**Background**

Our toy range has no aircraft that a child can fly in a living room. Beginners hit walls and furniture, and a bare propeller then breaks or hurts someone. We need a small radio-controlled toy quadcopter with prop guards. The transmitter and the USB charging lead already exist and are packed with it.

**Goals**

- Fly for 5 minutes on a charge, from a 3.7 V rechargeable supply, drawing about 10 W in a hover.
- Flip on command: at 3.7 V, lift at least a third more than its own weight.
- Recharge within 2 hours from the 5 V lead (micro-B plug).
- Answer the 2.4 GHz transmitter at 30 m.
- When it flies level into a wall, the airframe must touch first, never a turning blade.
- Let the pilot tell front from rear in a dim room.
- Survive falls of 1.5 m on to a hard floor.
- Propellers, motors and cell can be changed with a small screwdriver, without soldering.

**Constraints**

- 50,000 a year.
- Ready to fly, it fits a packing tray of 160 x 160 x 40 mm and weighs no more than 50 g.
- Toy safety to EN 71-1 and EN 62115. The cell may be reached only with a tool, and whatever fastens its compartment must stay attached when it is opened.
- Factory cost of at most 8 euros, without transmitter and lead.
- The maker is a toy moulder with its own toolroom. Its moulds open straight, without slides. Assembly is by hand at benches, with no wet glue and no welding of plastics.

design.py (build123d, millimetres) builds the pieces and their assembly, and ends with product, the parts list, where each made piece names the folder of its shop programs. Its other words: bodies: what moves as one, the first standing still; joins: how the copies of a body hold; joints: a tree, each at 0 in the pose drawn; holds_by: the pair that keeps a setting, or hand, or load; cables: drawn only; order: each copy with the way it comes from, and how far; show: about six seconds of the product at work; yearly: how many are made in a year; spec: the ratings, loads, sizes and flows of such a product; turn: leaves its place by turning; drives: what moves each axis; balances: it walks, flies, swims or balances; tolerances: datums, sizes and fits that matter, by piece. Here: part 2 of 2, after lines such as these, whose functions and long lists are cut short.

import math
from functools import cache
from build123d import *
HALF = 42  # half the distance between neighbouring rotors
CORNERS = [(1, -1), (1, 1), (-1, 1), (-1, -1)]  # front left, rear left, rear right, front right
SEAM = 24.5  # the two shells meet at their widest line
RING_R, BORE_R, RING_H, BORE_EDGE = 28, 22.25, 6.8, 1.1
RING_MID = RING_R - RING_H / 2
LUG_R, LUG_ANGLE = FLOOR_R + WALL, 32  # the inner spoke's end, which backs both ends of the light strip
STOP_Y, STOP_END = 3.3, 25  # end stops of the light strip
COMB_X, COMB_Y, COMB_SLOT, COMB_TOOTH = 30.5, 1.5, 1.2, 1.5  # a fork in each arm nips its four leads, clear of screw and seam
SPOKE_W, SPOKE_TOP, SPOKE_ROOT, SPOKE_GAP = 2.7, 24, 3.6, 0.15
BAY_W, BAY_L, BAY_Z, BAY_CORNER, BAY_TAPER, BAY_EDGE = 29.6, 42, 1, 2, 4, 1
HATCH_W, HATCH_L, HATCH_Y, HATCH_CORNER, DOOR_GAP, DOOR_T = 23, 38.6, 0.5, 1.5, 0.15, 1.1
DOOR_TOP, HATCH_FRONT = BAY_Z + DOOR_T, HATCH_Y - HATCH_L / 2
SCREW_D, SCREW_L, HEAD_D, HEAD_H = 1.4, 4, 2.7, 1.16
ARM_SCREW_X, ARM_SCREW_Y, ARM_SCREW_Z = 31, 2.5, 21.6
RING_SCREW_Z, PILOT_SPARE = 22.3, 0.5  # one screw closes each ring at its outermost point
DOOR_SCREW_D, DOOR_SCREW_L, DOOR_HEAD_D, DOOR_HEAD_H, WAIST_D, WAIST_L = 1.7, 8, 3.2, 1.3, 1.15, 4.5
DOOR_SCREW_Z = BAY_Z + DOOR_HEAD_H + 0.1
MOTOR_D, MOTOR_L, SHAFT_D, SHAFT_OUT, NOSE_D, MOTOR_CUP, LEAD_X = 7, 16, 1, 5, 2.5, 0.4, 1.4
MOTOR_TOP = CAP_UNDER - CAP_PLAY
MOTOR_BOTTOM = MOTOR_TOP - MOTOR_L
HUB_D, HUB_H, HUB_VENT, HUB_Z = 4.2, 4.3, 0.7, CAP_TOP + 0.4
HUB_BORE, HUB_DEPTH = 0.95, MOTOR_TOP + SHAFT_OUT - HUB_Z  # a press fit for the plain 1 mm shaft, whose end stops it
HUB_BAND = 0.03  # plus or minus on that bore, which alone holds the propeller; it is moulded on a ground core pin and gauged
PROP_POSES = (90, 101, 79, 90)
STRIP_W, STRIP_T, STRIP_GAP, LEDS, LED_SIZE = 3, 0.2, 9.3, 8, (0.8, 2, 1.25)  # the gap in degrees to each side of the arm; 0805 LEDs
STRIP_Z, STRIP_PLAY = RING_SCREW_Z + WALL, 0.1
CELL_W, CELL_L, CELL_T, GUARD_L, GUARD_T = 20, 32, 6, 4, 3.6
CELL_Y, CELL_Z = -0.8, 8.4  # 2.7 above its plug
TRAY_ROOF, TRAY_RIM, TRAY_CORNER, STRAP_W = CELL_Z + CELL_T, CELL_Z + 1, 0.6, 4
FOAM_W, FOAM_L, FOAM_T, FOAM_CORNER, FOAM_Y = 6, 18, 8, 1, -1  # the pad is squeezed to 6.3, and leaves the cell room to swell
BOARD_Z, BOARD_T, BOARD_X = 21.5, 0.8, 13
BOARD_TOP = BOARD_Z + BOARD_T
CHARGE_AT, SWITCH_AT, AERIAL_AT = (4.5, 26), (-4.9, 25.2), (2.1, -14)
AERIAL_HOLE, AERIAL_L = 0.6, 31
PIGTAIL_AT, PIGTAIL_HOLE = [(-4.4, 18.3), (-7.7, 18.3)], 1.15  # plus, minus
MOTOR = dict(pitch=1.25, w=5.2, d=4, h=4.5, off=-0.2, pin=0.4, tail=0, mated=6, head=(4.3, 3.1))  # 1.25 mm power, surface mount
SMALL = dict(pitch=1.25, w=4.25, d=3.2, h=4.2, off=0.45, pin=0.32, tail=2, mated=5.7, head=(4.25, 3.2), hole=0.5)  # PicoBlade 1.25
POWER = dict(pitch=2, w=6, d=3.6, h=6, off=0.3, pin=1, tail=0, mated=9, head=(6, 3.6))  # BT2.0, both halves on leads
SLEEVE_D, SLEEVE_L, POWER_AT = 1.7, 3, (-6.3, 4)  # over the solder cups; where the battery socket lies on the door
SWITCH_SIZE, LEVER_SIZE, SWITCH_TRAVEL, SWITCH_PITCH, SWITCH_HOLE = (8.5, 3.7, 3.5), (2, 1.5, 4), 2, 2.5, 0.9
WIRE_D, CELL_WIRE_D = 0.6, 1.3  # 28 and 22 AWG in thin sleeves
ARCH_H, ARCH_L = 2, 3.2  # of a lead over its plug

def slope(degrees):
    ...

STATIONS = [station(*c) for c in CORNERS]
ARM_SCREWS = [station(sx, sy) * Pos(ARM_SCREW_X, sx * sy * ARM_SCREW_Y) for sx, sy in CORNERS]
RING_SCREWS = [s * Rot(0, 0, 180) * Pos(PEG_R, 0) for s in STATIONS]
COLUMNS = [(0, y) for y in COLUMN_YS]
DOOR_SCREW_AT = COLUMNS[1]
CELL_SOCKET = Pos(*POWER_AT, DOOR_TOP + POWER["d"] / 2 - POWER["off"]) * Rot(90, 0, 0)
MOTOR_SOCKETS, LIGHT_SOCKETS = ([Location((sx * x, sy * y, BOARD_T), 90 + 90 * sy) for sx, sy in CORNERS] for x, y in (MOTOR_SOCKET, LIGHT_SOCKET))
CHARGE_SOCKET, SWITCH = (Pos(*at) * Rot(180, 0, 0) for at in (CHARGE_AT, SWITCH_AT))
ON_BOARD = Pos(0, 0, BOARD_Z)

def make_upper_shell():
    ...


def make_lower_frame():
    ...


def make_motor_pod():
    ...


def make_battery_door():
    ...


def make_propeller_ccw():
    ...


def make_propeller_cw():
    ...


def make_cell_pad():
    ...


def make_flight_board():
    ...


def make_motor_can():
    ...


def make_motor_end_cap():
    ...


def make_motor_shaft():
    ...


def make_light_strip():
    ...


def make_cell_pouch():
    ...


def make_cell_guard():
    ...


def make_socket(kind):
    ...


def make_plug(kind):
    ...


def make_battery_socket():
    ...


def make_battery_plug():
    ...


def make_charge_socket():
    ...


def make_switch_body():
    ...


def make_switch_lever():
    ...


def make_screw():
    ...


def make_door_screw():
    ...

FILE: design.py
if __name__ == "__main__":
    pod, can, shaft, strip = make_motor_pod(), make_motor_can(), make_motor_shaft(), make_light_strip()
    cw, ccw, screw, brush_cap = make_propeller_cw(), make_propeller_ccw(), make_screw(), make_motor_end_cap()
    motor_socket, motor_plug, light_socket, light_plug = make_socket(MOTOR), make_plug(MOTOR), make_socket(SMALL), make_plug(SMALL)
    hubs = [Location((sx * HALF, sy * HALF, HUB_Z), pose) for (sx, sy), pose in zip(CORNERS, PROP_POSES)]
    motors = [s * Pos(0, 0, MOTOR_TOP) for s in STATIONS]
    strips = [s * Pos(0, 0, STRIP_Z) for s in STATIONS]
    from_below = Rot(180, 0, 0)
    assembly = Compound(children=[
        Location() * make_lower_frame(),  # Lower frame-1
        Location() * make_upper_shell(),  # Upper shell-1
        *[s * pod for s in STATIONS],  # Motor pod
        *[m * can for m in motors[0::2]],  # Motor can CW
        *[m * can for m in motors[1::2]],  # Motor can CCW
        *[m * brush_cap for m in motors[0::2]],  # Motor end cap CW
        *[m * brush_cap for m in motors[1::2]],  # Motor end cap CCW
        *[m * shaft for m in motors[0::2]],  # Motor shaft CW
        *[m * shaft for m in motors[1::2]],  # Motor shaft CCW
        hubs[0] * cw,  # Yellow propeller CW-1
        hubs[1] * ccw,  # Black propeller CCW-1
        hubs[2] * cw,  # Black propeller CW-1
        hubs[3] * ccw,  # Yellow propeller CCW-1
        *[s * strip for s in strips[0::3]],  # Green light strip
        *[s * strip for s in strips[1:3]],  # Blue light strip
        ON_BOARD * make_flight_board(),  # Flight board-1
        *[ON_BOARD * p * motor_socket for p in MOTOR_SOCKETS],  # Motor socket
        *[ON_BOARD * p * motor_plug for p in MOTOR_SOCKETS],  # Motor plug
        *[ON_BOARD * p * light_socket for p in LIGHT_SOCKETS],  # Lead socket
        *[ON_BOARD * p * light_plug for p in LIGHT_SOCKETS],  # Lead plug
        ON_BOARD * CHARGE_SOCKET * make_charge_socket(),  # Charge socket-1
        CELL_SOCKET * make_battery_socket(),  # Battery socket-1
        CELL_SOCKET * make_battery_plug(),  # Battery plug-1
        ON_BOARD * SWITCH * make_switch_body(),  # Switch body-1
        ON_BOARD * SWITCH * make_switch_lever(),  # Switch lever-1
        Pos(0, 0, BAY_Z) * make_battery_door(),  # Battery door-1
        Pos(0, FOAM_Y, DOOR_TOP) * make_cell_pad(),  # Cell pad-1
        Pos(0, CELL_Y, CELL_Z) * make_cell_pouch(),  # Cell pouch-1
        Pos(0, CELL_Y, CELL_Z) * make_cell_guard(),  # Cell protection-1
        *[Pos(*at, BOARD_TOP) * screw for at in COLUMNS],  # Screw
        *[at * Pos(0, 0, ARM_SCREW_Z) * from_below * screw for at in ARM_SCREWS],  # Screw
        *[at * Pos(0, 0, RING_SCREW_Z) * from_below * screw for at in RING_SCREWS],  # Screw
        Pos(*DOOR_SCREW_AT, DOOR_SCREW_Z) * from_below * make_door_screw(),  # Door screw-1
    ])


def lead(corners, finish, d=WIRE_D):
    """A wire through these corners, each of them rounded to a little over three diameters."""
    corners = [Vector(c) for c in corners]
    ways = [(b - a).normalized() for a, b in zip(corners, corners[1:])]
    through = [(corners[0], ways[0])]
    for corner, before, after in zip(corners[1:], ways, ways[1:]):
        reach = 3.17 * d * slope(before.get_angle(after) / 2)
        through += [(corner - before * reach, before), (corner + after * reach, after)]
    through.append((corners[-1], ways[-1]))
    kept = [t for t, last in zip(through, [None] + through) if last is None or (t[0] - last[0]).length > 0.3]
    return {"d": d, "finish": finish + " pvc", "through": [["frame", [round(v, 3) for v in p], [round(v, 4) for v in way]] for p, way in kept]}


def placed(place, points):
    return [(place * Pos(*p)).position for p in points]


def into_plug(socket, kind, pole, start):
    """The last corners of a lead that comes from the arm at start, arches and drops into its plug."""
    end = placed(ON_BOARD * socket, [(pole * kind["pitch"] / 2, 0, kind["mated"])])[0]
    over = end + Vector(0, 0, ARCH_H)
    back = Vector(start.X - end.X, start.Y - end.Y, 0).normalized()
    return [over + back * ARCH_L, over, end]


def arm_leads(k):
    """The two leads of one motor and the two of its light strip, which lie two by two in the arm's fork. Pole -1 is positive."""
    place, away = STATIONS[k], -CORNERS[k][0] * CORNERS[k][1]  # they keep to the side away from the screw
    motor_colours, light_colours = {-1: "red", 1: "blue"} if away > 0 else {-1: "white", 1: "black"}, {-1: "red", 1: "black"}
    inner, outer = (away * (COMB_Y + side * WIRE_D / 2) for side in (-1, 1))
    leads = []
    for n in range(2):
        start, climb, under, along = LEAD_X * (1 - 2 * n), 5.2 + 0.65 * n, 5.3 - 0.9 * n, SPOKE_TOP - 1.15 - 0.65 * n
        level, pole = SEAM + 0.3 - 0.7 * n, away * (1 - 2 * n)
        way = placed(place, [(start, 0, MOTOR_BOTTOM + MOTOR_CUP), (start, 0, under), (climb, 0, under), (climb, 0, 18.2 - n), (8.5, 0, along), (RING_MID + 0.4, 0, along), (RING_R + 0.4, inner, level), (COMB_X + 5.5 + n, inner, level)])
        leads.append(lead(way + into_plug(MOTOR_SOCKETS[k], MOTOR, pole, way[-1]), motor_colours[pole]))
    for n in range(2):
        pad = Vector(LUG_R + STRIP_T, 0).rotate(Axis.Z, away * (STRIP_GAP + 2.3))
        level, pole = SEAM + 0.4 - 0.7 * n, -away * (1 - 2 * n)
        way = placed(place, [(pad.X, pad.Y, level), (STOP_END + 1, pad.Y, level), (RING_R + 0.6, outer, level), (COMB_X + 2.5, outer, level), (COMB_X + 8, away * (3.6 - 0.9 * n), level)])
        leads.append(lead(way + into_plug(LIGHT_SOCKETS[k], SMALL, pole, way[-1]), light_colours[pole]))
    return leads


def battery_leads(pole, colour):
    """The cell's lead loops round the pad to its plug, and the board's pigtail comes down behind the tray to the socket. Pole 1 is positive."""
    tail, head = placed(CELL_SOCKET, [(pole * POWER["pitch"] / 2, 0, z) for z in (-SLEEVE_L, POWER["mated"] + SLEEVE_L)])
    start, pad = Vector(-head.X, CELL_Y + (CELL_L - GUARD_L) / 2, CELL_Z + (CELL_T - GUARD_T) / 2), PIGTAIL_AT[pole < 0]
    front = head.Y - 4 * CELL_WIRE_D + pole * POWER["pitch"] / 2
    return [lead([start, (start.X, start.Y, head.Z), (start.X, front, head.Z), (head.X, front, head.Z), head], colour, CELL_WIRE_D),
            lead([(*pad, BOARD_Z), (*pad, TRAY_ROOF), (tail.X, pad[1], tail.Z), tail], colour, CELL_WIRE_D)]


AERIAL_RISE = 7
CW_MOTOR = "coreless motor 7 x 16, shaft 1, 3.7 V, 50000 rpm free, 0.97 ohm, 1.4 A loaded, clockwise"
CCW_MOTOR = "coreless motor 7 x 16, shaft 1, 3.7 V, 50000 rpm free, 0.97 ohm, 1.4 A loaded, anticlockwise"
CELL = "lithium polymer pouch cell 602030, 6 x 20 x 32, 3.7 V, 250 mAh, 30C (60C peak), with 15 A protection board and thermistor"
SLIDE_SWITCH = "slide switch SPDT, 8.5 x 3.7, 2 mm travel, lever 4, 0.5 A"
ROTORS = ["front left rotor", "rear left rotor", "rear right rotor", "front right rotor"]
PROPELLERS = ["Yellow propeller CW-1", "Black propeller CCW-1", "Black propeller CW-1", "Yellow propeller CCW-1"]
CANS, END_CAPS, SHAFTS = ([f"Motor {part} {which}" for which in ("CW-1", "CCW-1", "CW-2", "CCW-2")] for part in ("can", "end cap", "shaft"))
STRIPS = ["Green light strip-1", "Blue light strip-1", "Blue light strip-2", "Green light strip-2"]
PODS, MOTOR_HEADERS, MOTOR_PLUGS, LIGHT_HEADERS, LIGHT_PLUGS = ([f"{name}-{k + 1}" for k in range(4)] for name in ("Motor pod", "Motor socket", "Motor plug", "Lead socket", "Lead plug"))
SOCKETS, PLUGS, SCREWS = MOTOR_HEADERS + LIGHT_HEADERS, MOTOR_PLUGS + LIGHT_PLUGS, [f"Screw-{k + 1}" for k in range(10)]
ABOVE, BELOW = [0, 0, 1], [0, 0, -1]


def spin(*turns):
    return {rotor: 360 * n for rotor, n in zip(ROTORS, turns)}


product = {
    "name": "Ultradrone X14.0 toy quadcopter",
    "yearly": 50000,
    "pieces": {
        "Lower frame": {"folder": "lower_frame", "material": "PP", "finish": "white plastic"},
        "Upper shell": {"folder": "upper_shell", "material": "PP", "finish": "white plastic"},
        "Motor pod": {"folder": "motor_pod", "material": "PP", "finish": "white plastic"},
        "Battery door": {"folder": "battery_door", "material": "ABS", "finish": "white plastic"},
        "Yellow propeller CW": {"folder": "propeller_cw", "material": "PP", "finish": "#f2e600 plastic"},
        "Yellow propeller CCW": {"folder": "propeller_ccw", "material": "PP", "finish": "#f2e600 plastic"},
        "Black propeller CW": {"folder": "propeller_cw", "material": "PP", "finish": "black plastic"},
        "Black propeller CCW": {"folder": "propeller_ccw", "material": "PP", "finish": "black plastic"},
        "Flight board": {"folder": "flight_board", "material": "FR4", "finish": "green"},
        "Cell pad": {"folder": "cell_pad", "material": "foam", "finish": "black foam"},
        "Motor can CW": {"bought": CW_MOTOR, "material": "steel, nickel plated", "finish": "nickel", "grams": 2.5},
        "Motor can CCW": {"bought": CCW_MOTOR, "material": "steel, nickel plated", "finish": "nickel", "grams": 2.5},
        "Motor end cap CW": {"bought": CW_MOTOR, "material": "nylon, with brushes and leads", "finish": "black plastic", "grams": 0.2},
        "Motor end cap CCW": {"bought": CCW_MOTOR, "material": "nylon, with brushes and leads", "finish": "white plastic", "grams": 0.2},
        "Motor shaft CW": {"bought": CW_MOTOR, "material": "stainless steel", "finish": "steel", "grams": 0.15},
        "Motor shaft CCW": {"bought": CCW_MOTOR, "material": "stainless steel", "finish": "steel", "grams": 0.15},
        "Green light strip": {"bought": "flexible LED strip 3 mm, 8 green LEDs with resistors, 3.7 V 40 mA", "material": "polyimide", "finish": "#39d353 plastic", "grams": 0.18},
        "Blue light strip": {"bought": "flexible LED strip 3 mm, 8 blue LEDs with resistors, 3.7 V 40 mA", "material": "polyimide", "finish": "#2f7bff plastic", "grams": 0.18},
        "Motor socket": {"bought": "power header 1.25 mm (Micro-Lock Plus class), 2 poles, upright, surface mount, 3.6 A", "material": "nylon, tinned copper alloy", "finish": "black plastic", "grams": 0.09},
        "Motor plug": {"bought": "power plug 1.25 mm (Micro-Lock Plus class), 2 poles, crimped, 3.6 A", "material": "nylon, tinned copper alloy", "finish": "black plastic", "grams": 0.06},
        "Lead socket": {"bought": "PicoBlade header 1.25 mm, 2 poles, upright, 1.5 A", "material": "nylon, tinned brass", "finish": "#efe9d8 plastic", "grams": 0.06},
        "Lead plug": {"bought": "PicoBlade plug 1.25 mm, 2 poles, crimped, 1.5 A", "material": "nylon, tinned brass", "finish": "#efe9d8 plastic", "grams": 0.04},
        "Charge socket": {"bought": "USB micro-B receptacle, upright, through-hole, 1.8 A", "material": "stainless steel, nylon", "finish": "steel", "grams": 0.25},
        "Battery socket": {"bought": "BT2.0 socket for leads, two 1 mm pins, 9 A (15 A peak)", "material": "nylon, gilt brass", "finish": "#efe9d8 plastic", "grams": 0.18},
        "Battery plug": {"bought": "BT2.0 plug, 2 poles, 9 A (15 A peak)", "material": "nylon, gilt brass", "finish": "#efe9d8 plastic", "grams": 0.15},
        "Switch body": {"bought": SLIDE_SWITCH, "material": "zinc steel", "finish": "zinc steel", "grams": 0.24},
        "Switch lever": {"bought": SLIDE_SWITCH, "material": "pom", "finish": "black plastic", "grams": 0.04},
        "Cell pouch": {"bought": CELL, "material": "foil pouch, lithium polymer", "finish": "silver foil", "grams": 6.5},
        "Cell protection": {"bought": CELL, "material": "circuit board under polyimide tape", "finish": "yellow tape", "grams": 0.5},
        "Screw": {"bought": f"TAPPING {SCREW_D}x{SCREW_L}"},
        "Door screw": {"bought": f"captive tapping screw {DOOR_SCREW_D} x {DOOR_SCREW_L}, waisted shank, pan head, cross recess", "material": "zinc steel", "finish": "zinc steel", "grams": 0.16,
                       "threads": [{"male": True, "d": DOOR_SCREW_D, "pitch": -0.6, "from": [0, 0, -WAIST_L], "to": [0, 0, -DOOR_SCREW_L]}]},
    },
    "tolerances": {copy.removesuffix("-1"): {"features": [{"at": [0, 0, HUB_H / 2], "d": HUB_BORE, "size": [-HUB_BAND, HUB_BAND]}]} for copy in PROPELLERS},
    "bodies": {"frame": ["Lower frame-1"], **{r: [s, p] for r, s, p in zip(ROTORS, SHAFTS, PROPELLERS)}, "switch lever": ["Switch lever-1"]},
    "joins": [
        ["Upper shell-1", "Lower frame-1", "press"],  # ten pegs; eight screws hold the shell at arms and rings
        *[[pod, "Lower frame-1", "snap"] for pod in PODS],
        *[[can, pod, "press"] for can, pod in zip(CANS, PODS)],
        *[[propeller, shaft, "press"] for propeller, shaft in zip(PROPELLERS, SHAFTS)],
        *[[part, "Flight board-1", "solder"] for part in (*SOCKETS, "Charge socket-1", "Switch body-1")],
        # The plugs hold by the friction of their sprung contacts, and pull out by hand
        *[[plug, socket, "press"] for plug, socket in zip([*PLUGS, "Battery plug-1"], [*SOCKETS, "Battery socket-1"])],
        ["Battery socket-1", "Battery door-1", "rests"],  # between the pad and the door's rib; it swings out on its pigtail for fingers
        ["Cell pad-1", "Battery door-1", "glue"],  # self-adhesive on this face only: the cell lifts out
        # The cell's maker welds and tapes its protection board on
        ["Cell protection-1", "Cell pouch-1", "glue"],
    ],
    "joints": [
        # each axis points the way that its rotor turns
        *[{"name": r, "type": "hinge", "on": "frame", "moves": r, "at": [sx * HALF, sy * HALF, MOTOR_TOP], "axis": [0, 0, sx * sy]} for r, (sx, sy) in zip(ROTORS, CORNERS)],
        {"name": "power switch", "type": "slide", "on": "frame", "moves": "switch lever", "at": [*SWITCH_AT, BOARD_Z - SWITCH_SIZE[2]], "axis": [1, 0, 0], "range": [0, SWITCH_TRAVEL], "holds_by": ["Switch body-1", "Switch lever-1"]},
    ],
    # Direct drive, 0.71 mN m an ampere. A rotor hovers at 19,000 rpm and 0.55 mN m. With 0.1 ohm in the supply and 0.1 in each channel,
    # full throttle gives 24,000 rpm, 1.3 A and 68 g of thrust in all at 3.7 V, 1.55 times the weight, and 78 g on a full cell.
    # The peak is the torque at the drivers' limit of 3.55 A, just under stall.
    "drives": [{"joint": r, "by": [can, shaft], "rated": 0.0006, "peak": 0.0025, "speed": 168000, "brake": False} for r, can, shaft in zip(ROTORS, CANS, SHAFTS)],
    "balances": True,
    # Rails: VBAT, 3.7 V, from the cell (7.5 A, 15 A peak) through its protection board, which reads its own thermistor, the battery
    #   plug, a 22 AWG pigtail and J9; VSW, 3.7 V, from VBAT through the main transistor Q6 (35 A): 2.6 A in a hover, 5.5 A at full
    #   power, 14.4 A with all four motors at their peak; +3V0, 3 V and 30 mA, from VBAT through Q7 and the regulator U4.
    # Motors: 1.3 A each and 3.55 A peak from VSW, switched by Q1 to Q4 (5 A) with freewheel diodes, through J1 to J4 (3.6 A) and a pair of
    #   28 AWG leads. The controller reads each one's shunt, R12 to R15, holds it to 3.55 A, and stops all four if one takes over 2 A for 0.2 s.
    # Lights: 40 mA each from VSW, flashed by Q5, through J5 to J8 and a pair of 0.6 leads.
    # Sensors: the six-axis U2 and the cell divider are on the board; the radio U3 has a 31 mm wire aerial. No brakes or encoders.
    # Stop: the slide switch SW1 works the gates of Q6 and Q7 (0.04 mA), which cut motors, lights and controller off the cell.
    # Charging: VUSB, 5 V and 0.2 A, from the USB lead through J10 to the charger U5, which ends at 4.2 V. Its red lamp D6 glows through
    #   the canopy until the cell is full, and through D5 the lead holds Q6 and Q7 off, so that nothing runs while it is in.
    "cables": [
        *[wire for k in range(4) for wire in arm_leads(k)],
        *battery_leads(1, "red"),
        *battery_leads(-1, "black"),
        lead([(*AERIAL_AT, BOARD_TOP), (*AERIAL_AT, BOARD_TOP + AERIAL_RISE), (AERIAL_AT[0], AERIAL_AT[1] + AERIAL_L - AERIAL_RISE, BOARD_TOP + AERIAL_RISE + 2)], "grey"),
    ],
    "order": [
        {"put": ["Lower frame-1"]},
        # Each motor's plug goes up through the funnel, and its leads between the groove's nibs, before the pod is pressed home
        *[step for pod, *motor in zip(PODS, CANS, END_CAPS, SHAFTS) for step in (
            {"group": pod + " with motor", "steps": [{"put": [pod]}, {"put": motor, "from": ABOVE, "travel": 20}]},
            {"put": [f"@{pod} with motor"], "from": BELOW, "travel": 12})],
        {"put": STRIPS, "from": ABOVE, "travel": 8},
        {"group": "board", "steps": [
            {"put": ["Flight board-1"]},
            {"put": SOCKETS, "from": ABOVE, "travel": 5},
            {"put": ["Charge socket-1"], "from": BELOW, "travel": 5},
            {"put": ["Switch body-1", "Switch lever-1"], "from": BELOW, "travel": 5}]},
        # The board's pigtail goes down behind the tray and hangs out of the hatch
        {"put": ["@board"], "from": ABOVE, "travel": 15},
        {"put": SCREWS[:2], "from": ABOVE, "travel": 10},
        {"put": PLUGS, "from": ABOVE, "travel": 8},
        {"put": ["Upper shell-1"], "from": ABOVE, "travel": 15},
        {"put": SCREWS[2:], "from": BELOW, "travel": 25},
        {"put": ["Cell pouch-1", "Cell protection-1"], "from": BELOW, "travel": 16},
        # Plug and socket are mated outside the hatch, on their leads, and then laid in
        {"group": "battery connector", "steps": [{"put": ["Battery socket-1"]}, {"put": ["Battery plug-1"], "from": [0, -1, 0], "travel": 7}]},
        {"put": ["@battery connector"], "from": BELOW, "travel": 8},
        {"group": "door", "steps": [{"put": ["Battery door-1"]}, {"put": ["Cell pad-1"], "from": ABOVE, "travel": 6}]},
        {"put": ["@door"], "turn": {"at": [0, HATCH_FRONT + DOOR_GAP, BAY_Z], "axis": [1, 0, 0], "angle": -20}, "path": [[0, 3, -1.1], [0, 0, -12]]},
        {"put": ["Door screw-1"], "from": BELOW, "travel": 10},  # it threads through the door once, and stays there
        {"put": PROPELLERS, "from": ABOVE, "travel": 8},
    ],
    "show": [
        {"move": {"power switch": SWITCH_TRAVEL}, "seconds": 0.4},
        {"light": True, "seconds": 0.4},
        {"move": spin(1, 1, 1, 1), "seconds": 1, "steady": True},
        {"move": spin(5, 5, 5, 5), "seconds": 1.6, "steady": True},
        {"move": spin(7, 9, 9, 7), "seconds": 1.3, "steady": True},
        {"move": spin(11, 11, 13, 9), "seconds": 1.3, "steady": True},
    ],
    "spec": {"size": [2 * (HALF + RING_R), 2 * (HALF + RING_R), None], "grams": 44, "volts": 3.7, "watts": 10, "run_hours": 0.083},
}
